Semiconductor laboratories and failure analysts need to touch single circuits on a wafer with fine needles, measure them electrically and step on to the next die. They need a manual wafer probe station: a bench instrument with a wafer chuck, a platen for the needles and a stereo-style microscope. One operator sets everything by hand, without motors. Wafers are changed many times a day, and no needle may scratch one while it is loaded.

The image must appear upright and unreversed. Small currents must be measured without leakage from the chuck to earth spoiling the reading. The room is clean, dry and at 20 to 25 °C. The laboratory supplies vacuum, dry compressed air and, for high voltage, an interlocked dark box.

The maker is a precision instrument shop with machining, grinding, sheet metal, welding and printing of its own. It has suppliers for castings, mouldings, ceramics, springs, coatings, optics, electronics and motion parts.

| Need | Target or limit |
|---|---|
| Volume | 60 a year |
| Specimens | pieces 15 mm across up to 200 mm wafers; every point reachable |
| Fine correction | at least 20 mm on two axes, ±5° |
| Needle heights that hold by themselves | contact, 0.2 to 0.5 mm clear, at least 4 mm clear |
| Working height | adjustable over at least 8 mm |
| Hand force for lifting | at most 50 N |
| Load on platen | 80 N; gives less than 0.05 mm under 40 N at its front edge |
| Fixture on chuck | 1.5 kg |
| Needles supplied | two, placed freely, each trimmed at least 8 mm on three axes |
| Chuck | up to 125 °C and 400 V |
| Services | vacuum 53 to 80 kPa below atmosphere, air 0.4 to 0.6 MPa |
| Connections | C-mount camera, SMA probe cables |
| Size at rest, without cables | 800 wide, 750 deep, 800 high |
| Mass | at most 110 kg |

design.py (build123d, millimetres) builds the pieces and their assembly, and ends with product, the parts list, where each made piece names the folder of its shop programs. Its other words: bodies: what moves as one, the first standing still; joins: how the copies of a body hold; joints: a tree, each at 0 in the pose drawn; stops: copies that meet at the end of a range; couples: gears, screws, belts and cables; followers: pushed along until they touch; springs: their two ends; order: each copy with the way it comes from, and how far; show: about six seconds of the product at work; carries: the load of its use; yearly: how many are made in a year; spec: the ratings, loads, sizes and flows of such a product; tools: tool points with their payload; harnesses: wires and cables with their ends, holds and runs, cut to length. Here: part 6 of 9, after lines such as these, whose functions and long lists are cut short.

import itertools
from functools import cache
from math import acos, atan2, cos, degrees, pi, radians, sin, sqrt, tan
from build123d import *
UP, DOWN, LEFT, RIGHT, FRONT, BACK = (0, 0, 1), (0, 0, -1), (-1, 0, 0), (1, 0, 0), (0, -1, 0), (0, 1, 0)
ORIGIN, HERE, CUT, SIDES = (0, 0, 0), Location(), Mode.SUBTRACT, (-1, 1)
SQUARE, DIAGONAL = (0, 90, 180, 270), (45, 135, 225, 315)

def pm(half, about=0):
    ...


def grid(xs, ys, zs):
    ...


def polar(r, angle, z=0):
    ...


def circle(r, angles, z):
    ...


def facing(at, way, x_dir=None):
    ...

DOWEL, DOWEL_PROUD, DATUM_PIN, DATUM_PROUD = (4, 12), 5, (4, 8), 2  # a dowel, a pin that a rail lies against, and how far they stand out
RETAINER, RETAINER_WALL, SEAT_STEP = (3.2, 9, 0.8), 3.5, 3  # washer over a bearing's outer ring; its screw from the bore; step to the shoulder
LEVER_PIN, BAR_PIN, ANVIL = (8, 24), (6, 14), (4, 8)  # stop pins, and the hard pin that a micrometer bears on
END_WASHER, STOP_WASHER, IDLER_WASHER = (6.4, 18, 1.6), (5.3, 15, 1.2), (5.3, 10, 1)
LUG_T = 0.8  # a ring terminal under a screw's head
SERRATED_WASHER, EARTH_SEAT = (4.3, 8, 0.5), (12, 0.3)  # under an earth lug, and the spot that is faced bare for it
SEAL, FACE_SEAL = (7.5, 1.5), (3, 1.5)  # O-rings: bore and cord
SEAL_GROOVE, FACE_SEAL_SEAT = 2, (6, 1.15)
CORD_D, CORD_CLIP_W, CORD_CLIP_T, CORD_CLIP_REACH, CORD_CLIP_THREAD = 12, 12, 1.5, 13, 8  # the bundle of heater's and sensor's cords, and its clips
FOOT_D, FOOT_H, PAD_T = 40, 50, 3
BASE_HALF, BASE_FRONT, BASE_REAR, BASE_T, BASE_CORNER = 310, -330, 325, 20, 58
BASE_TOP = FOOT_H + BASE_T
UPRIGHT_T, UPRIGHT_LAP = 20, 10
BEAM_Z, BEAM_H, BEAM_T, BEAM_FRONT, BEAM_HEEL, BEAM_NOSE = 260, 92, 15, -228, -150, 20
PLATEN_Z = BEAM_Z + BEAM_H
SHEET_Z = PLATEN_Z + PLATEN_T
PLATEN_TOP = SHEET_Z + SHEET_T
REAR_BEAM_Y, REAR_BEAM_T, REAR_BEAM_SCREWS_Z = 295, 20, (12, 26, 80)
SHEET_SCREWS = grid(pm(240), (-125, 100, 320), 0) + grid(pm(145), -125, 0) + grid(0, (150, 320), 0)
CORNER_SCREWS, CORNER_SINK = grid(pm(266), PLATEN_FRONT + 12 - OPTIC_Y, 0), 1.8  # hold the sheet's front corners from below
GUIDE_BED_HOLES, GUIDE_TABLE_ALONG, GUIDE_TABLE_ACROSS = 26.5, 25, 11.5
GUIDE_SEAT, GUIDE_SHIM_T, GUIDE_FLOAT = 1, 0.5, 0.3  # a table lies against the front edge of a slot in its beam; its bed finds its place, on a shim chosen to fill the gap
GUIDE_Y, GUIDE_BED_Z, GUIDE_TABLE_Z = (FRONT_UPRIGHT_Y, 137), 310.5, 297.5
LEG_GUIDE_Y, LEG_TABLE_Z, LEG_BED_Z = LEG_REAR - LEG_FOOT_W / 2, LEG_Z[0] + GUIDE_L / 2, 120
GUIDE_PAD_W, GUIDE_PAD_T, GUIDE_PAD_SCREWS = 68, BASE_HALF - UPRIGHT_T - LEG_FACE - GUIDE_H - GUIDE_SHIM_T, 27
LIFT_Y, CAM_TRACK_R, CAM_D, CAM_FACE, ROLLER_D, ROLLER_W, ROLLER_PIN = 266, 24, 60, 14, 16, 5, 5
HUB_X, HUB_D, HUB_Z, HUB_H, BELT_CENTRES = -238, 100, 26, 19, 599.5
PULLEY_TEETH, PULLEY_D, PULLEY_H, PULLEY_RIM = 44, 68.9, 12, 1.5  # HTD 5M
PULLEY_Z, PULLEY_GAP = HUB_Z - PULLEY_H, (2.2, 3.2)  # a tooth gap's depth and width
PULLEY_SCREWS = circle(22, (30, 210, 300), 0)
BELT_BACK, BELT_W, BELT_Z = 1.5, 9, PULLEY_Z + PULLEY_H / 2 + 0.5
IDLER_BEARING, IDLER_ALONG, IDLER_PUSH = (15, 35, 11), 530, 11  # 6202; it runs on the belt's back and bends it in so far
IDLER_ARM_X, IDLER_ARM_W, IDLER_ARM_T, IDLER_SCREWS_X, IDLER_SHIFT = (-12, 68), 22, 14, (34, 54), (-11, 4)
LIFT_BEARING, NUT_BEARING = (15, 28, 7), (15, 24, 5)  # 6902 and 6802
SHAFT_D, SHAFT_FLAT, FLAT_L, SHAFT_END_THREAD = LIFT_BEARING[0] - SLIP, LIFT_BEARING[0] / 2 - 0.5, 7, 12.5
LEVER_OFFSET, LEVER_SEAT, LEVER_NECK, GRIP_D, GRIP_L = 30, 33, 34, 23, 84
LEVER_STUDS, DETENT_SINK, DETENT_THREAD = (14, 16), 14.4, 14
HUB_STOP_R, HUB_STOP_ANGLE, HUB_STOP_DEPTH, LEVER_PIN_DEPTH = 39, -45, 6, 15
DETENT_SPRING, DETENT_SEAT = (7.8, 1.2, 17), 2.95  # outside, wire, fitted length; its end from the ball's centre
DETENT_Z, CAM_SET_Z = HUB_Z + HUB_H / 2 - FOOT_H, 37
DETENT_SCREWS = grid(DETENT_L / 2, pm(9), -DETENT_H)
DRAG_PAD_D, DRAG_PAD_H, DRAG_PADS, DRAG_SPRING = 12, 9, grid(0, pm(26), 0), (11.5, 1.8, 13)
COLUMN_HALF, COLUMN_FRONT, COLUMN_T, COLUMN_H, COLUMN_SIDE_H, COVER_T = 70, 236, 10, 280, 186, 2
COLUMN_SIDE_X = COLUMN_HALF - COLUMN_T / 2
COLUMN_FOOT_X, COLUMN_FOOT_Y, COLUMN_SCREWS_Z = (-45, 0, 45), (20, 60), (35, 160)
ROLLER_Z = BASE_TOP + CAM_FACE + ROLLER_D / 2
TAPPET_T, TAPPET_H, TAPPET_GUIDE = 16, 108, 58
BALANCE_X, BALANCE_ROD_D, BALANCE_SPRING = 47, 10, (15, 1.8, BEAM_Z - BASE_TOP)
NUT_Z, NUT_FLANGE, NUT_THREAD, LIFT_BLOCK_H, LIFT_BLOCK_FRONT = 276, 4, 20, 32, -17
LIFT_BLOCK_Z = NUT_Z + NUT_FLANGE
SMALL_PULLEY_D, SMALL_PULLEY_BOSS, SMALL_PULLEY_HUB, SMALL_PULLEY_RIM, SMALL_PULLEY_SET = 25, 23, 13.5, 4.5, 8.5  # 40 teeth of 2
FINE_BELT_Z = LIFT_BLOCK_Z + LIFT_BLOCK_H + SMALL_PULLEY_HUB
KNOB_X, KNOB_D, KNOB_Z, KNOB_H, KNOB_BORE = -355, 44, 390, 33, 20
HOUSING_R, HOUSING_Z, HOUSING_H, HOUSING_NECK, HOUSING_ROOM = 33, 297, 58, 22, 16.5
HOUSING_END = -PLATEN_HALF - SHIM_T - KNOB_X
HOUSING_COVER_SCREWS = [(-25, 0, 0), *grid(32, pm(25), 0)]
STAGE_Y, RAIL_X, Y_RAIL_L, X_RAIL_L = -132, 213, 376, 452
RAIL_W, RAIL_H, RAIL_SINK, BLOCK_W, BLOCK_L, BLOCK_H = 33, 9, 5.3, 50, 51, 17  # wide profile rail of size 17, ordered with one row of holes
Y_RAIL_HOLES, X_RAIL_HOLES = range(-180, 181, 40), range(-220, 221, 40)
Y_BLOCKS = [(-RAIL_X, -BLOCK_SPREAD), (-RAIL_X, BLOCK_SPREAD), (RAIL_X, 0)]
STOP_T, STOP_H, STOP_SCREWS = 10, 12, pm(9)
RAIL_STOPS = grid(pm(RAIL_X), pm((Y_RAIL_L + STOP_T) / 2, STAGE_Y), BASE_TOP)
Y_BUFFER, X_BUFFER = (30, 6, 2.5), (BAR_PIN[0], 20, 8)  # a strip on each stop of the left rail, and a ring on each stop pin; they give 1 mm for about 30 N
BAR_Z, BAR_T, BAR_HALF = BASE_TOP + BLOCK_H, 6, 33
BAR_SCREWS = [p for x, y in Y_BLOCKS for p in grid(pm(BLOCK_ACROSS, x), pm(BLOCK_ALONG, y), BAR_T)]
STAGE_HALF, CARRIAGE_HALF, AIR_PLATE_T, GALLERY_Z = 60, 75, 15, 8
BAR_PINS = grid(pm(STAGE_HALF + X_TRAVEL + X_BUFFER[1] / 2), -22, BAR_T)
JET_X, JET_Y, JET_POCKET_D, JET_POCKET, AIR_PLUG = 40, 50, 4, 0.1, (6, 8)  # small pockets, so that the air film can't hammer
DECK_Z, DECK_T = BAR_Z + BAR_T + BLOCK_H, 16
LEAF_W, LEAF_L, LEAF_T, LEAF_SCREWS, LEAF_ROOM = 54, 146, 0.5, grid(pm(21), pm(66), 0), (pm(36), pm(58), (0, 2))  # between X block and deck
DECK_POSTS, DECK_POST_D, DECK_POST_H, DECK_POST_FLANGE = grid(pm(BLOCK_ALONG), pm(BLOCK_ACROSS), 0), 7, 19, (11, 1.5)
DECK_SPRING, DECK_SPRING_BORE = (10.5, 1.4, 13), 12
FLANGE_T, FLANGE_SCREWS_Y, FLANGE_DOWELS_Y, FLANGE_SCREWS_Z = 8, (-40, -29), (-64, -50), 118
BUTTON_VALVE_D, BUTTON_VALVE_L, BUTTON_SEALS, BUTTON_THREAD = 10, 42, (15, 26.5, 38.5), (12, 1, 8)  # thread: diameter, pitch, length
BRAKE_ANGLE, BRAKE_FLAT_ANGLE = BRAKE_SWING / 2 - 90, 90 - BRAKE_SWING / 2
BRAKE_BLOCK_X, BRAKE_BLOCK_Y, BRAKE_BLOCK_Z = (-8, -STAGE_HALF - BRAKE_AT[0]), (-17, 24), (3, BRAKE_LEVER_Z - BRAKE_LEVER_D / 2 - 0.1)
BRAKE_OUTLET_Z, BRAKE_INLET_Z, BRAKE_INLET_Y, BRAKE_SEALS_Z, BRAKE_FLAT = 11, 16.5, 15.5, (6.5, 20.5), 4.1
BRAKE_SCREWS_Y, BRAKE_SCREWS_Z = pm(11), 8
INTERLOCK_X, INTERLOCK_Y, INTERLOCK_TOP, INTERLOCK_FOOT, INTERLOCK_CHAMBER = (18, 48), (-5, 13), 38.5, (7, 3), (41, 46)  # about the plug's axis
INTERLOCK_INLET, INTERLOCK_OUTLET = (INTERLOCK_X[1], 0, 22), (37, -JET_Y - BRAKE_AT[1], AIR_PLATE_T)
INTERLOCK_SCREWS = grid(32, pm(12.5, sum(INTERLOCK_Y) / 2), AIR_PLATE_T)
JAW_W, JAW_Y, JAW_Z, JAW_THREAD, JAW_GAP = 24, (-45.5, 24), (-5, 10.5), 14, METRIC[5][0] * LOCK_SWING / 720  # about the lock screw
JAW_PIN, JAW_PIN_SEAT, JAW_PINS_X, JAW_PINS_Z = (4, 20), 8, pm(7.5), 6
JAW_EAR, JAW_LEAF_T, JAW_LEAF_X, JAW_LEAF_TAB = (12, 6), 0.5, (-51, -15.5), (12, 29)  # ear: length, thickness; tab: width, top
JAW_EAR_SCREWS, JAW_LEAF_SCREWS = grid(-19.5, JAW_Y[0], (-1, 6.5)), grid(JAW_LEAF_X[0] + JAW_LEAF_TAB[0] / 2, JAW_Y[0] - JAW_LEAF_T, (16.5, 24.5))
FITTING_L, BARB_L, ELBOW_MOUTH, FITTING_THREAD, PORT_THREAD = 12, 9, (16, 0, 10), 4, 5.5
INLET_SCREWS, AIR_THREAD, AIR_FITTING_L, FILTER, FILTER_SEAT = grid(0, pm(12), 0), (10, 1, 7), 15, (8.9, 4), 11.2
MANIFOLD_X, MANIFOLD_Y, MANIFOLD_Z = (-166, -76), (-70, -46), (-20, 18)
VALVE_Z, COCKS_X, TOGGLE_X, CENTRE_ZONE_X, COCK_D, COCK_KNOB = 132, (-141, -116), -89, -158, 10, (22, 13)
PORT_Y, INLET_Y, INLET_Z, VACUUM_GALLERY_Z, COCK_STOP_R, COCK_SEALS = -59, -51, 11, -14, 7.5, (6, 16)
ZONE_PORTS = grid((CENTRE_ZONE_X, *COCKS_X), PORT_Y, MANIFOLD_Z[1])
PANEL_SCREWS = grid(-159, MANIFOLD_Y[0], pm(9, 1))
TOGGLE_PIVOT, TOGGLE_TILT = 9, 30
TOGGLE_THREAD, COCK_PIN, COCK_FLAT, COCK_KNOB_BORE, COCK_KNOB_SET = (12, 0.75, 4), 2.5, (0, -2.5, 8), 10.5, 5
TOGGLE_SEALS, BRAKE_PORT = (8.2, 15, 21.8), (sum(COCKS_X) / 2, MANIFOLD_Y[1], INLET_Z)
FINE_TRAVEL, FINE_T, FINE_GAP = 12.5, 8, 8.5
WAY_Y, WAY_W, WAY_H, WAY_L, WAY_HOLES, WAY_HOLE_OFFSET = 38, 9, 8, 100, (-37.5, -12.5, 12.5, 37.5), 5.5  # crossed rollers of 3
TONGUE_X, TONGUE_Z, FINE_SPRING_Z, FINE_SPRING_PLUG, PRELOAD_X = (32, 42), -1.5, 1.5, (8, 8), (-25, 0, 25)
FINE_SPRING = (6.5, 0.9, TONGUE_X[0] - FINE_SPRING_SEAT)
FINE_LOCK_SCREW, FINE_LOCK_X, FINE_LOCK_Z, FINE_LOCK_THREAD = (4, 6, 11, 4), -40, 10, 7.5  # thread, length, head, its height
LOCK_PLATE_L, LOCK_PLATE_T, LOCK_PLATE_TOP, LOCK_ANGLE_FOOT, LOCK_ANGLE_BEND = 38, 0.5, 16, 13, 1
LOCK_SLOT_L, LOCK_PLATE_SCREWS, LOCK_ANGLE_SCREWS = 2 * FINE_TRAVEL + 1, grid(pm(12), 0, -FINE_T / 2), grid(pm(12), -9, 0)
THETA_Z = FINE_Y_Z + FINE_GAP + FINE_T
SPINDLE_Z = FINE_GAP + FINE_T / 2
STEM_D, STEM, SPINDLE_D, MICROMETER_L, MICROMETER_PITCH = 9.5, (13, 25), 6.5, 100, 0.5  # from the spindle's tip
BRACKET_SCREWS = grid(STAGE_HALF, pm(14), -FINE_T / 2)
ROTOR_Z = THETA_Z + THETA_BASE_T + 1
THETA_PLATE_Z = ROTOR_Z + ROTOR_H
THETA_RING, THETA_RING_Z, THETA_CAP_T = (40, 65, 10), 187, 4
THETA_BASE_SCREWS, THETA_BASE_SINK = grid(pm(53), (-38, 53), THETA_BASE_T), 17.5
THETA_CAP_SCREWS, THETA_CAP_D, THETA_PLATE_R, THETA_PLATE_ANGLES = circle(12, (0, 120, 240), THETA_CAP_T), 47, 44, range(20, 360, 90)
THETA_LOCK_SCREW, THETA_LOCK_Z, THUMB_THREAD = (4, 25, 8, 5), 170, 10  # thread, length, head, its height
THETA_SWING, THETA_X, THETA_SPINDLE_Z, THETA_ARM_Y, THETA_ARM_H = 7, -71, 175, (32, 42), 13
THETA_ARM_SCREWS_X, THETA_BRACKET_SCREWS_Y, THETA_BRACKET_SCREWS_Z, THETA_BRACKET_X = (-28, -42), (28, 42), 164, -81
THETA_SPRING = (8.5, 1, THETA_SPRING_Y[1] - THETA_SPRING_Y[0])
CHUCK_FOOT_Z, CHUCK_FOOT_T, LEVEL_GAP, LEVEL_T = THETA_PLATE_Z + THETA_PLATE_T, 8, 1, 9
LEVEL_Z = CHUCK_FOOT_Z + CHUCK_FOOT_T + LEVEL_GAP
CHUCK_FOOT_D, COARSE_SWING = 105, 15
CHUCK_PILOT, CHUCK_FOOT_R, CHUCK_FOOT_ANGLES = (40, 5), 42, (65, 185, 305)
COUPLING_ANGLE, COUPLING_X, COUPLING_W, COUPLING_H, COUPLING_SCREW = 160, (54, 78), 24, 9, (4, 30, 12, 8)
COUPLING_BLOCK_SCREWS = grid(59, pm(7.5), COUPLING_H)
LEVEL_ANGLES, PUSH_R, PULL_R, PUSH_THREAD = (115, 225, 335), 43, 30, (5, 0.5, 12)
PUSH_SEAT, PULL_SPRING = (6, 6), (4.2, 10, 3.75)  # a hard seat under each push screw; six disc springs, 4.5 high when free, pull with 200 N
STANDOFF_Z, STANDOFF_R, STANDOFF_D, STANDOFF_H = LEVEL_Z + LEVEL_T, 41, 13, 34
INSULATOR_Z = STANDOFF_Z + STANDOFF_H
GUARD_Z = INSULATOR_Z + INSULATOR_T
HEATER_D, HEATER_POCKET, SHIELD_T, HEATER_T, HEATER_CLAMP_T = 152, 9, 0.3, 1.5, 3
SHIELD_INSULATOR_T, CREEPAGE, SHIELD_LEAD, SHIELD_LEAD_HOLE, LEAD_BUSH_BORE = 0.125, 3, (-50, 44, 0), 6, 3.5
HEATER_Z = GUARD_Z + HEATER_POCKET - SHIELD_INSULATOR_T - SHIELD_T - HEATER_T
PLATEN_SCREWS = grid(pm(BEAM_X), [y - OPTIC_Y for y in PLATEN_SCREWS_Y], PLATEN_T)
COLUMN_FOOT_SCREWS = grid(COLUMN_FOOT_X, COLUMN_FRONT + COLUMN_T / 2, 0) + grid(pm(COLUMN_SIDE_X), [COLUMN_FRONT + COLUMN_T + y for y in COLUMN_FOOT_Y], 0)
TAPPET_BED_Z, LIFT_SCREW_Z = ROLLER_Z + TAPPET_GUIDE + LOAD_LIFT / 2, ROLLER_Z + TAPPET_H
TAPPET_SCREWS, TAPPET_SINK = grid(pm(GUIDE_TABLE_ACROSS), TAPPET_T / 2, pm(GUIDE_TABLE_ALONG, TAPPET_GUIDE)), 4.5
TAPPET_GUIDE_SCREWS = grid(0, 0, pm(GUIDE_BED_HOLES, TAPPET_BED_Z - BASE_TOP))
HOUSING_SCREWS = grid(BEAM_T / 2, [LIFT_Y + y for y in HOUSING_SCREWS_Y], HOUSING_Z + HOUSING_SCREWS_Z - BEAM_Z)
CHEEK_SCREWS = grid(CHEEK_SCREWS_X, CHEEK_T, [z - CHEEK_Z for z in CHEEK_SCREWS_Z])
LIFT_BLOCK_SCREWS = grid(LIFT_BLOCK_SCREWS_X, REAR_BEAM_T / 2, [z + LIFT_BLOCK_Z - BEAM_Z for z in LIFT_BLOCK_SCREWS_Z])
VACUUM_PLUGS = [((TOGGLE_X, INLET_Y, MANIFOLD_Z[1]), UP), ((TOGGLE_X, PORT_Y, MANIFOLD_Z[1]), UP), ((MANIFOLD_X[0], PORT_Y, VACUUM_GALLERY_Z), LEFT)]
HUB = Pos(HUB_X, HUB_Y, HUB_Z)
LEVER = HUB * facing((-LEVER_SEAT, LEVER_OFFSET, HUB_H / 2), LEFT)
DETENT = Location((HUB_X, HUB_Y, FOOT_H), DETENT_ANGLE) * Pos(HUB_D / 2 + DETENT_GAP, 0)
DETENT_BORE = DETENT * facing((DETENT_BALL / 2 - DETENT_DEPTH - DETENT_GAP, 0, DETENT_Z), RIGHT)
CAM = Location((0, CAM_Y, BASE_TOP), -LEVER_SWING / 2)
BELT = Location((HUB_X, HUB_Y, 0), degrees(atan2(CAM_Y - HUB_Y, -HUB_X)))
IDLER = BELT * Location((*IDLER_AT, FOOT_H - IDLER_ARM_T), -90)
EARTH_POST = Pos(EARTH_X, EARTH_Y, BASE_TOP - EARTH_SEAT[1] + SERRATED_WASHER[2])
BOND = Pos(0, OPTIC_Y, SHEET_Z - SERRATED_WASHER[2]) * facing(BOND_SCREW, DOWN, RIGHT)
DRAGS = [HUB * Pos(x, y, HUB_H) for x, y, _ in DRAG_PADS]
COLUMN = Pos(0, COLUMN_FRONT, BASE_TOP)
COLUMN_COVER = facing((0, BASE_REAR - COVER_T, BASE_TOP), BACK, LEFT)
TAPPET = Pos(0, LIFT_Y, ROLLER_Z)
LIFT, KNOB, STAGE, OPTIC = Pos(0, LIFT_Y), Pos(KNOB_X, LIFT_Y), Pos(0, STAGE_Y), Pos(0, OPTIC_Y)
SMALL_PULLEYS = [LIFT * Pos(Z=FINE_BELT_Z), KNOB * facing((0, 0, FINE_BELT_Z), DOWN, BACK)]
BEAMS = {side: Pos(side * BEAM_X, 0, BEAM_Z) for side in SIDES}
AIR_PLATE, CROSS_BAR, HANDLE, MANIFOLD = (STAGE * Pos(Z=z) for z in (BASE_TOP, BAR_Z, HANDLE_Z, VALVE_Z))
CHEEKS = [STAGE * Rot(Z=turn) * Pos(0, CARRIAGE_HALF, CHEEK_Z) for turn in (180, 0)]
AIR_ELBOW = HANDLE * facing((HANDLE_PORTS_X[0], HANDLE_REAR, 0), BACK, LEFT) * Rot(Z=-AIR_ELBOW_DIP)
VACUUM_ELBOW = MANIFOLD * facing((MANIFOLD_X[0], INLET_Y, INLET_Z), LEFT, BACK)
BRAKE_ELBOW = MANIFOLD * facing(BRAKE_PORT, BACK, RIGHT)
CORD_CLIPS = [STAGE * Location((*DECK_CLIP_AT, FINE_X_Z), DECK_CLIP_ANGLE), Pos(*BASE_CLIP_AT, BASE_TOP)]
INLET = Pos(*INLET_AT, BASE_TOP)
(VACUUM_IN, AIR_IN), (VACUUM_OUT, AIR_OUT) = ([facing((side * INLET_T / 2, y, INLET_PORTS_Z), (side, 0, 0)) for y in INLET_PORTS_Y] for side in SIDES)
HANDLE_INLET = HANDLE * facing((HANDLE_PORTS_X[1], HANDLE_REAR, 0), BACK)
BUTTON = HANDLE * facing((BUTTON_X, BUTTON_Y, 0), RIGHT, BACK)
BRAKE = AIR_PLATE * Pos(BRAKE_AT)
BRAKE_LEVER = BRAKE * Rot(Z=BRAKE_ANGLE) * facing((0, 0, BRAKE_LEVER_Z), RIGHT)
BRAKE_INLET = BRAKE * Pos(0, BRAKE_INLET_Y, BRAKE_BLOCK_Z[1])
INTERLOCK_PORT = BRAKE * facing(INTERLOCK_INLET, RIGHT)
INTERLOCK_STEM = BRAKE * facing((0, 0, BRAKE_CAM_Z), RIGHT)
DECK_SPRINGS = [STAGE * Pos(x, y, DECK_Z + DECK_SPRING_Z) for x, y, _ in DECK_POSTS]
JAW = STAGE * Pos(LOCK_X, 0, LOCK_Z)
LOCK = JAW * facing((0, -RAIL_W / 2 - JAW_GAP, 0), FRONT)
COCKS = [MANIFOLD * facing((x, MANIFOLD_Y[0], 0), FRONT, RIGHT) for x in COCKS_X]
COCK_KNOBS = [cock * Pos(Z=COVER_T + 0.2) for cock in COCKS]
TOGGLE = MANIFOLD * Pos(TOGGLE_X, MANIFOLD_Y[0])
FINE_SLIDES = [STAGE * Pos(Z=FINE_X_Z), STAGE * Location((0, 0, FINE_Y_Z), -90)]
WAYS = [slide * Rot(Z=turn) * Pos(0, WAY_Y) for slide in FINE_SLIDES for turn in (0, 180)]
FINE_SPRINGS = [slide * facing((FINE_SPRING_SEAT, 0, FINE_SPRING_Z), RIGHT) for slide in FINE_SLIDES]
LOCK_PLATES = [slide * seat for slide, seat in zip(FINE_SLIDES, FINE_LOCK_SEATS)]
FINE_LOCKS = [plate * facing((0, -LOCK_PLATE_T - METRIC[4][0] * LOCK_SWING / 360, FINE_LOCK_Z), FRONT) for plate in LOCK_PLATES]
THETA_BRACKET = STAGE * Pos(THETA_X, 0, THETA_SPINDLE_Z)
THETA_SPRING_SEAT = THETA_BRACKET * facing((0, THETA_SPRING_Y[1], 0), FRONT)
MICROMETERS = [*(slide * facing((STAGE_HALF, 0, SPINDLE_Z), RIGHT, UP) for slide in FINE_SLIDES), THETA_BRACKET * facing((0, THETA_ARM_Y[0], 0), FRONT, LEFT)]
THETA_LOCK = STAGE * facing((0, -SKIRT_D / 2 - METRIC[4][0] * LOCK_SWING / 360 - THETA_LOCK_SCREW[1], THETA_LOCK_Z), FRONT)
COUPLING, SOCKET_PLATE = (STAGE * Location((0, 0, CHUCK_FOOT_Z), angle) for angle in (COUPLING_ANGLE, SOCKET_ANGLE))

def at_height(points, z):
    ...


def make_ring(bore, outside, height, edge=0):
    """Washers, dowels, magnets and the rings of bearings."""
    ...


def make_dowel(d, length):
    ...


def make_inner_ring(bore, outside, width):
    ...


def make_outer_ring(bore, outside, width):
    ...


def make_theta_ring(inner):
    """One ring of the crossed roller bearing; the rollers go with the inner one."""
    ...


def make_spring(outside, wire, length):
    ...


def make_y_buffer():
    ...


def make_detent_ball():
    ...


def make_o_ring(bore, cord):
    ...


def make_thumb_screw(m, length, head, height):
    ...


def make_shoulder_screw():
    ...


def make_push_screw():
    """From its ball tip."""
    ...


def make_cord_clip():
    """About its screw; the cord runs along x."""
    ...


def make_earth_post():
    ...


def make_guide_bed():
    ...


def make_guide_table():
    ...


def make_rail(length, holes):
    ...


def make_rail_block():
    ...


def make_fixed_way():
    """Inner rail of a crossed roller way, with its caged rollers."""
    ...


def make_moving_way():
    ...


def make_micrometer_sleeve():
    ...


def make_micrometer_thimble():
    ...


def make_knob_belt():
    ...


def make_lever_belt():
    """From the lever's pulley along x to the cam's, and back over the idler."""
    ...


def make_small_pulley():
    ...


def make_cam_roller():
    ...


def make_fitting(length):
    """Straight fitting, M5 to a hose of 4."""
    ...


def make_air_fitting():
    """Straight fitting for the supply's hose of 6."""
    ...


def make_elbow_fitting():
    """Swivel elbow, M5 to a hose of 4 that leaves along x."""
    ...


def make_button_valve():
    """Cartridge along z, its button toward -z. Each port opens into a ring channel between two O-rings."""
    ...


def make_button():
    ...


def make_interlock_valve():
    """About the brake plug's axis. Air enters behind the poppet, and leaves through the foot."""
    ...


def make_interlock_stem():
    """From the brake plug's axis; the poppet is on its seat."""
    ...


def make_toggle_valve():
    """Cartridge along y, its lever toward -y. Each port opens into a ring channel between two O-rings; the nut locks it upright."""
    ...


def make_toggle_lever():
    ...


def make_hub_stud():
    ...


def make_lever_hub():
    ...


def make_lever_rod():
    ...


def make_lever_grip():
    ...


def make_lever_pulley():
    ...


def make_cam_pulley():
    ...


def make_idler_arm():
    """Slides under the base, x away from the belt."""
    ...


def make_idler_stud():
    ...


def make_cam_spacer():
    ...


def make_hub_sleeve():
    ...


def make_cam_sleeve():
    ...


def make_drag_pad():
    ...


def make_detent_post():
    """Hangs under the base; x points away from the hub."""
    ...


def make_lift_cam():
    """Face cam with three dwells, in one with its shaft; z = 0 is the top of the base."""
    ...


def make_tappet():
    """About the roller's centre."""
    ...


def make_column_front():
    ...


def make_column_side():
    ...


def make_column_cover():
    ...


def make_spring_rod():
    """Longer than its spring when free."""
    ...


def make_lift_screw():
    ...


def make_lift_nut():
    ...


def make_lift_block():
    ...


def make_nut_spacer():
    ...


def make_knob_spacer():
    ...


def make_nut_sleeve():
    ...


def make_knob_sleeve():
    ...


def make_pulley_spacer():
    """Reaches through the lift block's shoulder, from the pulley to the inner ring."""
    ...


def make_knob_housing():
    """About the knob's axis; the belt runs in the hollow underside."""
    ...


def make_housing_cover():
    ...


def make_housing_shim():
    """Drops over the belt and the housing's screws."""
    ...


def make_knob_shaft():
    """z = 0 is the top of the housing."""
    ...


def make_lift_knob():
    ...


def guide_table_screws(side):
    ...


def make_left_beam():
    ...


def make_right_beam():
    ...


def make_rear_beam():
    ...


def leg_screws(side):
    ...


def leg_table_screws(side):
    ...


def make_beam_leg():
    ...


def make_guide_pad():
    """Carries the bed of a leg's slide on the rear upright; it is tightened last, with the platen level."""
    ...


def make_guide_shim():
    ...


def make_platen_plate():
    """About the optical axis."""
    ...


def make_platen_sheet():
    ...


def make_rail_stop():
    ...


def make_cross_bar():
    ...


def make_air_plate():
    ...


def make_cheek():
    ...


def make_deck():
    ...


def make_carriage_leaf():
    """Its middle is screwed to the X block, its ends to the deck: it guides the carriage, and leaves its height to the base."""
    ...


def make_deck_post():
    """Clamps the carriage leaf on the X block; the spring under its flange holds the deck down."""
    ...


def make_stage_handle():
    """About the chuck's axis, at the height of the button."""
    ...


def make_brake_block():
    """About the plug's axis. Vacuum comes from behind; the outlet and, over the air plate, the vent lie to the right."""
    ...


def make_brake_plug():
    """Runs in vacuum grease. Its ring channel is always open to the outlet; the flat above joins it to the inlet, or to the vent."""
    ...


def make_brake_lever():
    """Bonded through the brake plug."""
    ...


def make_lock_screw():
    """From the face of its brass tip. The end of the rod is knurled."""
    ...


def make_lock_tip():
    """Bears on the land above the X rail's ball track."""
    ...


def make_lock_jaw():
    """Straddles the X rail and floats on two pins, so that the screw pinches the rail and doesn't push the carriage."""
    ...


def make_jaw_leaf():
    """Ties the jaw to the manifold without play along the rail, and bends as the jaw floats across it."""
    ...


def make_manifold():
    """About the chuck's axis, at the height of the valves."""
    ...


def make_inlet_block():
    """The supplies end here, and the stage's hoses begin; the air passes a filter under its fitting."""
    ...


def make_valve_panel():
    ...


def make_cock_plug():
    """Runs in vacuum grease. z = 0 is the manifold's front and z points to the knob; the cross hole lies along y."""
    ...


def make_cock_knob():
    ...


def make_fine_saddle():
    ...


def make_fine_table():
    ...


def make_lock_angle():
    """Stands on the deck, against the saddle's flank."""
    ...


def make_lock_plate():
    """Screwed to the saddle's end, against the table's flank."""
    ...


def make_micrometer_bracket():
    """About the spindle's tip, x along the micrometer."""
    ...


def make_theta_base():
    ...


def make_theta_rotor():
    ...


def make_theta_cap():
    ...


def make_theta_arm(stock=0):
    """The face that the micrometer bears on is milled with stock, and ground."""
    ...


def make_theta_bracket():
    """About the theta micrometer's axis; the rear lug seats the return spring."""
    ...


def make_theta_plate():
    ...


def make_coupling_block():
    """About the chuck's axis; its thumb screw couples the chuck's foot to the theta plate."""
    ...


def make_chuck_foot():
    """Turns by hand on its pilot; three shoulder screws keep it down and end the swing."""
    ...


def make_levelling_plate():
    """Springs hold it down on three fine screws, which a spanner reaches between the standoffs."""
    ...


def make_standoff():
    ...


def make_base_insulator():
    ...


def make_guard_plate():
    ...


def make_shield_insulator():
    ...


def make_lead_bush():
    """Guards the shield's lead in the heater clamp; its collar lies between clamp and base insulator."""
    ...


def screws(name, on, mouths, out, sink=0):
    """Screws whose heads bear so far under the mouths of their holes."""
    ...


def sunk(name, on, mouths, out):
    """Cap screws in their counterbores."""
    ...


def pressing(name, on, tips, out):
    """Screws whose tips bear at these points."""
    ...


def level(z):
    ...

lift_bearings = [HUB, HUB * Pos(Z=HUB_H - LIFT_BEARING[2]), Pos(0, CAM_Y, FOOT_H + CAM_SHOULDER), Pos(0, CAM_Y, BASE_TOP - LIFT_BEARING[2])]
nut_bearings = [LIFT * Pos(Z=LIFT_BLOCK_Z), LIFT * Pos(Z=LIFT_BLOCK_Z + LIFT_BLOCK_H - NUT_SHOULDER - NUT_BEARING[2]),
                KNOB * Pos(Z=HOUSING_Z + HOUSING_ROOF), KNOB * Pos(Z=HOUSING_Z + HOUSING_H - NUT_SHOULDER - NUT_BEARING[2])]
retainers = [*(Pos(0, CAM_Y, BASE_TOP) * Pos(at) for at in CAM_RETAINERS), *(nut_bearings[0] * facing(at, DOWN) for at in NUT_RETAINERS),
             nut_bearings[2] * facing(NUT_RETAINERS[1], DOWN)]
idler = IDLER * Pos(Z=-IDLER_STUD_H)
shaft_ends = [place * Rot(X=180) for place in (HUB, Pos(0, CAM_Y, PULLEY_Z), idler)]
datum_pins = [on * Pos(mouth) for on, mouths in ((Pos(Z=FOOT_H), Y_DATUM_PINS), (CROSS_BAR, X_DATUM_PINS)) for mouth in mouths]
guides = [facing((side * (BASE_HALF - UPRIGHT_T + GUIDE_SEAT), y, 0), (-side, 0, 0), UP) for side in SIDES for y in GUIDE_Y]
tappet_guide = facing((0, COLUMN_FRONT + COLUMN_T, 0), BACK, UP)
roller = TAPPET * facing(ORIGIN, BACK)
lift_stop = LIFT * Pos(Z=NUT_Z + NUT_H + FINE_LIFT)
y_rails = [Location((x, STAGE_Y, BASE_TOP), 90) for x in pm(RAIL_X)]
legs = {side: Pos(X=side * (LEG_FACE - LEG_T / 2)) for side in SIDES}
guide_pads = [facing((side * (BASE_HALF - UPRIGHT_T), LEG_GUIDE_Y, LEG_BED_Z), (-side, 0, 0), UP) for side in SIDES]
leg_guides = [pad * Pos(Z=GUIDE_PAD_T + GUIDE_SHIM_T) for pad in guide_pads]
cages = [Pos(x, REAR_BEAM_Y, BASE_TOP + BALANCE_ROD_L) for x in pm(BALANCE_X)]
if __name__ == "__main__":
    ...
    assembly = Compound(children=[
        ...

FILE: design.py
        EARTH_POST * Pos(Z=LUG_T) * make_earth_post(),  # Earth post-1

        HUB * make_hub_stud(),  # Hub stud-1
        HUB * make_lever_hub(),  # Lever hub-1
        *[place * make_inner_ring(*LIFT_BEARING) for place in lift_bearings],  # Lift bearing inner
        *[place * make_outer_ring(*LIFT_BEARING) for place in lift_bearings],  # Lift bearing outer
        lift_bearings[2] * Pos(Z=LIFT_BEARING[2]) * make_cam_spacer(),  # Cam spacer-1
        lift_bearings[0] * Pos(Z=LIFT_BEARING[2]) * make_hub_sleeve(),  # Hub sleeve-1
        lift_bearings[2] * Pos(Z=LIFT_BEARING[2]) * make_cam_sleeve(),  # Cam sleeve-1
        *[place * make_drag_pad() for place in DRAGS],  # Drag pad
        *[place * Pos(Z=DRAG_PAD_H) * make_spring(*DRAG_SPRING) for place in DRAGS],  # Drag spring
        *[place * make_ring(*RETAINER) for place in retainers],  # Retainer washer
        *[s for place in retainers for s in screws("Retainer screw", place, [(0, 0, RETAINER[2])], UP)],  # Retainer screw
        *[place * make_ring(*END_WASHER) for place in shaft_ends],  # Shaft end washer
        *[s for place in shaft_ends for s in screws("Shaft end screw", place, [(0, 0, END_WASHER[2])], UP)],  # Shaft end screw
        HUB * Pos(polar(HUB_STOP_R, HUB_STOP_ANGLE, HUB_H - HUB_STOP_DEPTH + 1)) * make_dowel(*LEVER_PIN),  # Lever stop pin-1
        LEVER * make_lever_rod(),  # Lever rod-1
        LEVER * Pos(Z=LEVER_NECK) * make_lever_grip(),  # Lever grip-1
        HUB * Pos(Z=-PULLEY_H) * make_lever_pulley(),  # Lever pulley-1
        *sunk("Pulley screw", HUB * Pos(Z=-PULLEY_H), PULLEY_SCREWS, DOWN),  # Pulley screw
        DETENT * make_detent_post(),  # Detent post-1
        *screws("Detent post screw", DETENT, DETENT_SCREWS, DOWN, DETENT_SINK),  # Detent post screw
        DETENT_BORE * make_detent_ball(),  # Detent ball-1
        DETENT_BORE * Pos(Z=DETENT_SEAT) * make_spring(*DETENT_SPRING),  # Detent spring-1
        *pressing("Detent screw", DETENT_BORE, [(0, 0, DETENT_SEAT + DETENT_SPRING[2])], UP),  # Detent screw
        CAM * make_lift_cam(),  # Lift cam-1
        CAM * Pos(Z=PULLEY_Z - BASE_TOP) * make_cam_pulley(),  # Cam pulley-1
        *pressing("Cam pulley set screw", CAM, [(SHAFT_FLAT, 0, CAM_SET_Z - BASE_TOP)], RIGHT),  # Cam pulley set screw
        BELT * Pos(Z=BELT_Z) * make_lever_belt(),  # Lever belt-1
        IDLER * make_idler_arm(),  # Idler arm-1
        idler * make_idler_stud(),  # Idler stud-1
        idler * make_inner_ring(*IDLER_BEARING),  # Idler bearing inner-1
        idler * make_outer_ring(*IDLER_BEARING),  # Idler bearing outer-1
        *[IDLER * Pos(x, 0, -IDLER_WASHER[2]) * make_ring(*IDLER_WASHER) for x in IDLER_SCREWS_X],  # Idler arm washer
        *screws("Idler arm screw", IDLER, grid(IDLER_SCREWS_X, 0, -IDLER_WASHER[2]), DOWN),  # Idler arm screw
        COLUMN * make_column_front(),  # Column front-1
        *[COLUMN * Pos(x, COLUMN_T) * make_column_side() for x in pm(COLUMN_SIDE_X)],  # Column side
        COLUMN_COVER * make_column_cover(),  # Column cover-1
        *sunk("Column foot screw", Pos(Z=FOOT_H), COLUMN_FOOT_SCREWS, DOWN),  # Column foot screw
        *sunk("Column side screw", COLUMN, grid(pm(COLUMN_SIDE_X), 0, COLUMN_SCREWS_Z), FRONT),  # Column side screw
        *screws("Column cover screw", COLUMN_COVER, grid(pm(COLUMN_SIDE_X), COLUMN_SCREWS_Z, COVER_T), UP),  # Column cover screw
        *[guide * Pos(X=GUIDE_BED_Z) * make_guide_bed() for guide in guides],  # Guide bed
        tappet_guide * Pos(X=TAPPET_BED_Z) * make_guide_bed(),  # Guide bed-5
        *[guide * make_guide_bed() for guide in leg_guides],  # Guide bed
        *[guide * Pos(X=GUIDE_TABLE_Z) * make_guide_table() for guide in guides],  # Guide table
        tappet_guide * Pos(X=ROLLER_Z + TAPPET_GUIDE) * make_guide_table(),  # Guide table-5
        *[guide * Pos(X=LEG_TABLE_Z - LEG_BED_Z) * make_guide_table() for guide in leg_guides],  # Guide table
        *[bed * Pos(Z=-GUIDE_SHIM_T) * make_guide_shim() for bed in [guide * Pos(X=GUIDE_BED_Z) for guide in guides] + leg_guides],  # Guide shim
        *sunk("Tappet guide screw", COLUMN, TAPPET_GUIDE_SCREWS, FRONT),  # Tappet guide screw
        TAPPET * make_tappet(),  # Tappet-1
        *screws("Tappet screw", TAPPET, TAPPET_SCREWS, BACK, TAPPET_SINK),  # Tappet screw
        roller * Pos(Z=-TAPPET_T / 2) * make_dowel(ROLLER_PIN, TAPPET_T),  # Roller pin-1
        roller * Pos(Z=-ROLLER_W / 2 - 0.5) * make_ring(ROLLER_PIN, 8, ROLLER_W + 1),  # Cam roller inner-1
        roller * make_cam_roller(),  # Cam roller-1
        *[Pos(x, REAR_BEAM_Y, BASE_TOP) * make_spring_rod() for x in pm(BALANCE_X)],  # Spring rod
        *[Pos(x, REAR_BEAM_Y, BASE_TOP) * make_spring(*BALANCE_SPRING) for x in pm(BALANCE_X)],  # Balance spring
        *[place * make_ring(*STOP_WASHER) for place in cages],  # Cage washer
        *[s for place in cages for s in screws("Cage screw", place, [(0, 0, STOP_WASHER[2])], UP)],  # Cage screw

        LIFT * Pos(Z=LIFT_SCREW_Z) * make_lift_screw(),  # Lift screw-1
        LIFT * Pos(Z=NUT_Z) * make_lift_nut(),  # Lift nut-1
        lift_stop * make_ring(*STOP_WASHER),  # Lift stop washer-1
        *screws("Lift stop screw", lift_stop, [(0, 0, STOP_WASHER[2])], UP),  # Lift stop screw
        LIFT * Pos(Z=LIFT_BLOCK_Z) * make_lift_block(),  # Lift block-1
        *sunk("Lift block screw", Pos(0, REAR_BEAM_Y, BEAM_Z), LIFT_BLOCK_SCREWS, BACK),  # Lift block screw
        *[place * make_inner_ring(*NUT_BEARING) for place in nut_bearings],  # Thin bearing inner
        *[place * make_outer_ring(*NUT_BEARING) for place in nut_bearings],  # Thin bearing outer
        nut_bearings[0] * Pos(Z=NUT_BEARING[2]) * make_nut_spacer(),  # Nut spacer-1
        nut_bearings[1] * Pos(Z=NUT_BEARING[2]) * make_pulley_spacer(),  # Pulley spacer-1
        nut_bearings[2] * Pos(Z=NUT_BEARING[2]) * make_knob_spacer(),  # Knob spacer-1
        nut_bearings[0] * Pos(Z=NUT_BEARING[2]) * make_nut_sleeve(),  # Nut sleeve-1
        nut_bearings[2] * Pos(Z=NUT_BEARING[2]) * make_knob_sleeve(),  # Knob sleeve-1
        *[place * make_small_pulley() for place in SMALL_PULLEYS],  # Small pulley
        *[s for place in SMALL_PULLEYS for s in pressing("Small pulley set screw", place, [(SHAFT_FLAT, 0, -SMALL_PULLEY_SET)], RIGHT)],  # Small pulley set screw
        KNOB * Pos(Z=FINE_BELT_Z) * make_knob_belt(),  # Knob belt-1
        KNOB * Pos(Z=HOUSING_Z) * make_knob_housing(),  # Knob housing-1
        KNOB * facing((HOUSING_END, 0, HOUSING_Z), RIGHT, BACK) * make_housing_shim(),  # Housing shim-1
        *sunk("Housing screw", BEAMS[-1], HOUSING_SCREWS, RIGHT),  # Housing screw
        KNOB * Pos(Z=HOUSING_Z - COVER_T) * make_housing_cover(),  # Housing cover-1

        *screws("Housing cover screw", KNOB * Pos(Z=HOUSING_Z - COVER_T), HOUSING_COVER_SCREWS, DOWN),  # Housing cover screw
        KNOB * Pos(Z=HOUSING_Z + HOUSING_H) * make_knob_shaft(),  # Knob shaft-1
        KNOB * Pos(Z=KNOB_Z) * make_lift_knob(),  # Lift knob-1
        *pressing("Lift knob set screw", KNOB, [(0, SHAFT_FLAT, KNOB_Z + KNOB_BORE / 2)], BACK),  # Lift knob set screw
        BEAMS[-1] * make_left_beam(),  # Left beam-1
        BEAMS[1] * make_right_beam(),  # Right beam-1
        Pos(0, REAR_BEAM_Y, BEAM_Z) * make_rear_beam(),  # Rear beam-1
        *screws("Bond screw", BOND, [(0, 0, LUG_T)], UP),  # Bond screw
        *[place * Pos(Z=-SERRATED_WASHER[2]) * make_ring(*SERRATED_WASHER) for place in (EARTH_POST, BOND)],  # Serrated washer
        *[legs[side] * make_beam_leg() for side in SIDES],  # Beam leg
        *[s for side in SIDES for s in screws("Leg screw", legs[side], leg_screws(side), (-side, 0, 0))],  # Leg screw
        *[s for side in SIDES for s in screws("Leg table screw", legs[side], leg_table_screws(side), (-side, 0, 0))],  # Leg table screw
        *[pad * make_guide_pad() for pad in guide_pads],  # Guide pad
        *[s for pad in guide_pads for s in sunk("Leg bed screw", pad, grid(pm(GUIDE_BED_HOLES), 0, 0), DOWN)],  # Leg bed screw
        *[s for pad in guide_pads for s in screws("Guide pad screw", pad, grid(0, pm(GUIDE_PAD_SCREWS), GUIDE_PAD_T), UP)],  # Guide pad screw
        *[s for side in SIDES for s in sunk("Rear beam screw", BEAMS[side], grid(side * BEAM_T / 2, REAR_BEAM_Y, REAR_BEAM_SCREWS_Z), (side, 0, 0))],  # Rear beam screw
        *[s for guide in guides for s in sunk("Guide bed screw", guide, grid(pm(GUIDE_BED_HOLES, GUIDE_BED_Z), 0, GUIDE_SEAT - UPRIGHT_T), DOWN)],  # Guide bed screw
        *[s for side in SIDES for s in sunk("Guide table screw", BEAMS[side], guide_table_screws(side), (-side, 0, 0))],  # Guide table screw
        OPTIC * Pos(Z=PLATEN_Z) * make_platen_plate(),  # Platen plate-1
        *sunk("Platen screw", OPTIC * Pos(Z=PLATEN_Z), PLATEN_SCREWS, UP),  # Platen screw
        OPTIC * Pos(Z=SHEET_Z) * make_platen_sheet(),  # Platen sheet-1
        *screws("Sheet screw", OPTIC * Pos(Z=PLATEN_TOP), SHEET_SCREWS, UP),  # Sheet screw
        *screws("Corner screw", OPTIC * Pos(Z=PLATEN_Z), CORNER_SCREWS, DOWN, CORNER_SINK),  # Corner screw

        *[rail * make_rail(Y_RAIL_L, Y_RAIL_HOLES) for rail in y_rails],  # Y rail
        *[s for rail in y_rails for s in screws("Y rail screw", rail, grid(Y_RAIL_HOLES, 0, RAIL_H), UP, RAIL_SINK)],  # Y rail screw
        *[place * Pos(Z=DATUM_PROUD - DATUM_PIN[1]) * make_dowel(*DATUM_PIN) for place in datum_pins],  # Datum pin
        *[STAGE * Location((x, y, BASE_TOP), 90) * make_rail_block() for x, y in Y_BLOCKS],  # Y block
        *[Pos(stop) * make_rail_stop() for stop in RAIL_STOPS],  # Rail stop
        *[s for stop in RAIL_STOPS for s in sunk("Rail stop screw", Pos(stop), grid(STOP_SCREWS, 0, STOP_H), UP)],  # Rail stop screw
        *[STAGE * Pos(-RAIL_X, y, BASE_TOP + STOP_H) * make_y_buffer() for y in pm((Y_RAIL_L - Y_BUFFER[1]) / 2)],  # Y buffer
        CROSS_BAR * make_cross_bar(),  # Cross bar-1
        *screws("Cross bar screw", CROSS_BAR, BAR_SCREWS, UP),  # Cross bar screw
        *[CROSS_BAR * facing(mouth, DOWN) * make_dowel(*BAR_PIN) for mouth in BAR_PINS],  # X stop pin
        *[CROSS_BAR * facing(mouth, DOWN) * make_ring(*X_BUFFER) for mouth in at_height(BAR_PINS, 0)],  # X buffer
        CROSS_BAR * Pos(Z=BAR_T) * make_rail(X_RAIL_L, X_RAIL_HOLES),  # X rail-1
        *screws("X rail screw", CROSS_BAR, grid(X_RAIL_HOLES, 0, BAR_T + RAIL_H), UP, RAIL_SINK),  # X rail screw
        CROSS_BAR * Pos(Z=BAR_T) * make_rail_block(),  # X block-1
        AIR_PLATE * make_air_plate(),  # Air plate-1
        *[AIR_PLATE * Pos(jet) * make_ring(0.2, 3, 3) for jet in grid(pm(JET_X), pm(JET_Y), JET_POCKET)],  # Restrictor
        *screws("Air plug", AIR_PLATE, grid(STAGE_HALF, pm(JET_Y), GALLERY_Z), RIGHT),  # Air plug
        *screws("Air plug", AIR_PLATE, [(0, CARRIAGE_HALF, GALLERY_Z)], BACK),  # Air plug
        *[place * make_elbow_fitting() for place in (AIR_ELBOW, VACUUM_ELBOW, BRAKE_ELBOW)],  # Elbow fitting
        level(DECK_Z) * make_deck(),  # Deck-1
        level(DECK_Z) * make_carriage_leaf(),  # Carriage leaf-1
        *screws("Leaf screw", level(DECK_Z), LEAF_SCREWS, DOWN),  # Leaf screw
        *[place * make_spring(*DECK_SPRING) for place in DECK_SPRINGS],  # Deck spring
        *[level(DECK_Z + LEAF_T) * Pos(at) * make_deck_post() for at in DECK_POSTS],  # Deck post
        *screws("Deck screw", level(DECK_Z + LEAF_T + DECK_POST_H), DECK_POSTS, UP),  # Deck screw
        *[place * make_cord_clip() for place in CORD_CLIPS],  # Cord clip
        *[s for place in CORD_CLIPS for s in screws("Cord clip screw", place, [(0, 0, CORD_CLIP_T)], UP)],  # Cord clip screw
        *[place * make_cheek() for place in CHEEKS],  # Cheek
        *[s for place in CHEEKS for s in sunk("Cheek screw", place, CHEEK_SCREWS, BACK)],  # Cheek screw
        HANDLE * make_stage_handle(),  # Stage handle-1
        *[s for side in SIDES for s in screws("Flange screw", STAGE, grid(side * (STAGE_HALF + FLANGE_T), FLANGE_SCREWS_Y, FLANGE_SCREWS_Z), (side, 0, 0))],  # Flange screw
        BUTTON * make_button_valve(),  # Button valve-1
        BUTTON * make_button(),  # Button-1
        *[BUTTON * Pos(Z=z) * make_o_ring(*SEAL) for z in BUTTON_SEALS],  # Button seal
        *[place * make_fitting(FITTING_L) for place in (INTERLOCK_PORT, HANDLE_INLET, *(MANIFOLD * Pos(port) for port in ZONE_PORTS))],  # Straight fitting
        INLET * make_inlet_block(),  # Inlet block-1
        *sunk("Inlet block screw", INLET * Pos(Z=-BASE_T), INLET_SCREWS, DOWN),  # Inlet block screw
        *[INLET * port * make_fitting(FITTING_L) for port in (VACUUM_IN, VACUUM_OUT, AIR_OUT)],  # Straight fitting
        INLET * AIR_IN * Pos(Z=-FILTER_SEAT) * make_ring(0, *FILTER),  # Air filter-1
        INLET * AIR_IN * make_air_fitting(),  # Air fitting-1
        BRAKE * make_brake_block(),  # Brake block-1
        *sunk("Brake block screw", BRAKE, grid(BRAKE_BLOCK_X[0], BRAKE_SCREWS_Y, BRAKE_SCREWS_Z), LEFT),  # Brake block screw
        *screws("Brake block plug", BRAKE, [(0, BRAKE_BLOCK_Y[1], BRAKE_INLET_Z)], BACK),  # Brake block plug
        BRAKE * facing((BRAKE_BLOCK_X[1] - FACE_SEAL_SEAT[1] / 2, 0, BRAKE_OUTLET_Z), RIGHT) * make_o_ring(*FACE_SEAL),  # Brake block seal-1
        BRAKE_INLET * make_fitting(FITTING_L),  # Straight fitting-9
        BRAKE * Rot(Z=BRAKE_FLAT_ANGLE) * make_brake_plug(),  # Brake plug-1
        *[BRAKE * Pos(Z=z) * make_o_ring(*SEAL) for z in BRAKE_SEALS_Z],  # Brake seal
        BRAKE_LEVER * make_brake_lever(),  # Brake lever-1
        BRAKE * make_interlock_valve(),  # Interlock valve-1
        INTERLOCK_STEM * make_interlock_stem(),  # Interlock stem-1
        BRAKE * Pos(INTERLOCK_OUTLET) * Pos(Z=FACE_SEAL_SEAT[1] / 2) * make_o_ring(*FACE_SEAL),  # Interlock seal-1
        *screws("Interlock screw", BRAKE, INTERLOCK_SCREWS, UP, -INTERLOCK_FOOT[1]),  # Interlock screw
        LOCK * make_lock_screw(),  # Lock screw-1
        LOCK * make_lock_tip(),  # Lock tip-1
        JAW * make_lock_jaw(),  # Lock jaw-1
        JAW * facing((0, JAW_Y[0], 0), FRONT, RIGHT) * make_jaw_leaf(),  # Jaw leaf-1
        *screws("Jaw leaf screw", JAW, JAW_EAR_SCREWS, FRONT, -JAW_LEAF_T),  # Jaw leaf screw
        *screws("Jaw leaf screw", JAW, JAW_LEAF_SCREWS, BACK, -JAW_LEAF_T),  # Jaw leaf screw
        *[JAW * facing(seat, BACK) * make_dowel(*JAW_PIN) for seat in grid(JAW_PINS_X, MANIFOLD_Y[1] - JAW_PIN_SEAT, JAW_PINS_Z)],  # Jaw pin
        MANIFOLD * make_manifold(),  # Manifold-1
        *[s for mouth, out in VACUUM_PLUGS for s in screws("Vacuum plug", MANIFOLD, [mouth], out)],  # Vacuum plug
        MANIFOLD * facing((0, MANIFOLD_Y[0], 0), FRONT, RIGHT) * make_valve_panel(),  # Valve panel-1
        *screws("Panel screw", MANIFOLD, PANEL_SCREWS, FRONT, -COVER_T),  # Panel screw
        *[cock * make_cock_plug() for cock in COCKS],  # Cock plug
        *[cock * Pos(Z=-z) * make_o_ring(*SEAL) for cock in COCKS for z in COCK_SEALS],  # Cock seal
        *[MANIFOLD * facing((x, MANIFOLD_Y[1] - 5, -COCK_STOP_R), BACK) * make_dowel(COCK_PIN, 8) for x in COCKS_X],  # Cock stop pin
        *[knob * make_cock_knob() for knob in COCK_KNOBS],  # Cock knob
        *[s for knob in COCK_KNOBS for s in pressing("Cock knob set screw", knob, [(0, COCK_FLAT[1], COCK_KNOB_SET)], FRONT)],  # Cock knob set screw
        TOGGLE * make_toggle_valve(),  # Toggle valve-1
        *[TOGGLE * facing((0, depth, 0), BACK) * make_o_ring(*SEAL) for depth in TOGGLE_SEALS],  # Toggle seal
        TOGGLE * Pos(Y=-TOGGLE_PIVOT) * Rot(X=90 + TOGGLE_TILT) * make_toggle_lever(),  # Toggle lever-1

        FINE_SLIDES[0] * make_fine_saddle(),  # Fine saddle-1
        FINE_SLIDES[1] * make_fine_table(),  # Fine table-1
        *[way * make_fixed_way() for way in WAYS],  # Fixed way
        *[way * make_moving_way() for way in WAYS],  # Moving way
        *[s for way in WAYS for s in sunk("Fixed way screw", way, grid(WAY_HOLES, -WAY_HOLE_OFFSET, WAY_H), UP)],  # Fixed way screw
        *[s for way in WAYS for s in sunk("Moving way screw", way, grid(WAY_HOLES, WAY_HOLE_OFFSET, FINE_GAP + FINE_T), UP)],  # Moving way screw
        *[s for slide in FINE_SLIDES for s in pressing("Preload screw", slide, grid(PRELOAD_X, WAY_Y + WAY_W, FINE_GAP / 2), BACK)],  # Preload screw
        *[place * make_spring(*FINE_SPRING) for place in FINE_SPRINGS],  # Fine spring
        *[s for place in FINE_SPRINGS for s in pressing("Fine spring plug", place, [ORIGIN], DOWN)],  # Fine spring plug
        LOCK_PLATES[0] * make_lock_angle(),  # Lock angle-1
        LOCK_PLATES[1] * facing(ORIGIN, FRONT, RIGHT) * make_lock_plate(),  # Lock plate-1
        *screws("Lock plate screw", LOCK_PLATES[0], LOCK_ANGLE_SCREWS, UP, -LOCK_PLATE_T),  # Lock plate screw
        *screws("Lock plate screw", LOCK_PLATES[1], LOCK_PLATE_SCREWS, FRONT, -LOCK_PLATE_T),  # Lock plate screw
        *[place * make_thumb_screw(*FINE_LOCK_SCREW) for place in FINE_LOCKS],  # Fine lock
        *[place * Pos(Z=-ANVIL[1]) * make_dowel(*ANVIL) for place in MICROMETERS[:2]],  # Anvil
        *[slide * Pos(STAGE_HALF, 0, SPINDLE_Z) * make_micrometer_bracket() for slide in FINE_SLIDES],  # Micrometer bracket
        *[s for slide in FINE_SLIDES for s in sunk("Micrometer bracket screw", slide * Pos(X=STEM[1]), BRACKET_SCREWS, RIGHT)],  # Micrometer bracket screw
        *[place * make_micrometer_sleeve() for place in MICROMETERS],  # Micrometer sleeve
        *[place * make_micrometer_thimble() for place in MICROMETERS],  # Micrometer thimble
        *[s for place in MICROMETERS for s in pressing("Stem set screw", place, [(STEM_D / 2, 0, sum(STEM) / 2)], RIGHT)],  # Stem set screw
        level(THETA_Z) * make_theta_base(),  # Theta base-1
        *screws("Theta base screw", level(THETA_Z), THETA_BASE_SCREWS, UP, THETA_BASE_SINK),  # Theta base screw
        level(THETA_RING_Z) * make_theta_ring(inner=True),  # Theta bearing inner-1
        level(THETA_RING_Z) * make_theta_ring(inner=False),  # Theta bearing outer-1
        level(THETA_RING_Z + THETA_RING[2]) * make_theta_cap(),  # Theta cap-1
        *screws("Theta cap screw", level(THETA_RING_Z + THETA_RING[2]), THETA_CAP_SCREWS, UP),  # Theta cap screw
        level(ROTOR_Z) * make_theta_rotor(),  # Theta rotor-1
        level(ROTOR_Z - THETA_ARM_H) * make_theta_arm(),  # Theta arm-1
        *sunk("Theta arm screw", level(ROTOR_Z - THETA_ARM_H), grid(THETA_ARM_SCREWS_X, sum(THETA_ARM_Y) / 2, 0), DOWN),  # Theta arm screw
        THETA_BRACKET * make_theta_bracket(),  # Theta bracket-1
        *sunk("Theta bracket screw", STAGE, grid(THETA_BRACKET_X, THETA_BRACKET_SCREWS_Y, THETA_BRACKET_SCREWS_Z), LEFT),  # Theta bracket screw
        THETA_SPRING_SEAT * make_spring(*THETA_SPRING),  # Theta spring-1
        level(THETA_PLATE_Z) * make_theta_plate(),  # Theta plate-1
        *sunk("Theta plate screw", STAGE, circle(THETA_PLATE_R, THETA_PLATE_ANGLES, CHUCK_FOOT_Z), UP),  # Theta plate screw
        THETA_LOCK * make_thumb_screw(*THETA_LOCK_SCREW),  # Theta lock-1
        COUPLING * make_coupling_block(),  # Coupling block-1
        *sunk("Coupling block screw", COUPLING, COUPLING_BLOCK_SCREWS, UP),  # Coupling block screw
        COUPLING * facing((CHUCK_FOOT_D / 2 + COUPLING_SCREW[1], 0, COUPLING_H / 2), RIGHT) * make_thumb_screw(*COUPLING_SCREW),  # Coupling screw-1

        level(CHUCK_FOOT_Z) * make_chuck_foot(),  # Chuck foot-1
        *[STAGE * Pos(at) * make_shoulder_screw() for at in circle(CHUCK_FOOT_R, CHUCK_FOOT_ANGLES, CHUCK_FOOT_Z)],  # Chuck foot screw
        level(LEVEL_Z) * make_levelling_plate(),  # Levelling plate-1
        *[STAGE * Pos(at) * make_ring(0, *PUSH_SEAT, 0.3) for at in circle(PUSH_R, LEVEL_ANGLES, LEVEL_Z - LEVEL_GAP - PUSH_SEAT[1])],  # Push seat
        *[STAGE * Pos(at) * make_push_screw() for at in circle(PUSH_R, LEVEL_ANGLES, LEVEL_Z - LEVEL_GAP)],  # Push screw
        *[STAGE * Pos(at) * make_ring(*PULL_SPRING) for at in circle(PULL_R, LEVEL_ANGLES, STANDOFF_Z)],  # Pull spring
        *screws("Pull screw", STAGE, circle(PULL_R, LEVEL_ANGLES, STANDOFF_Z + PULL_SPRING[2]), UP),  # Pull screw
        *[STAGE * Pos(foot) * make_standoff() for foot in circle(STANDOFF_R, SQUARE, STANDOFF_Z)],  # Standoff
        *sunk("Lower standoff screw", STAGE, circle(STANDOFF_R, SQUARE, LEVEL_Z), DOWN),  # Lower standoff screw
        *sunk("Upper standoff screw", STAGE, circle(STANDOFF_R, SQUARE, GUARD_Z), UP),  # Upper standoff screw
        level(INSULATOR_Z) * make_base_insulator(),  # Base insulator-1
        level(GUARD_Z) * Pos(SHIELD_LEAD) * make_lead_bush(),  # Lead bush-1
        level(GUARD_Z) * make_guard_plate(),  # Guard plate-1
        level(HEATER_Z + HEATER_T + SHIELD_T) * make_shield_insulator(),  # Shield insulator-1
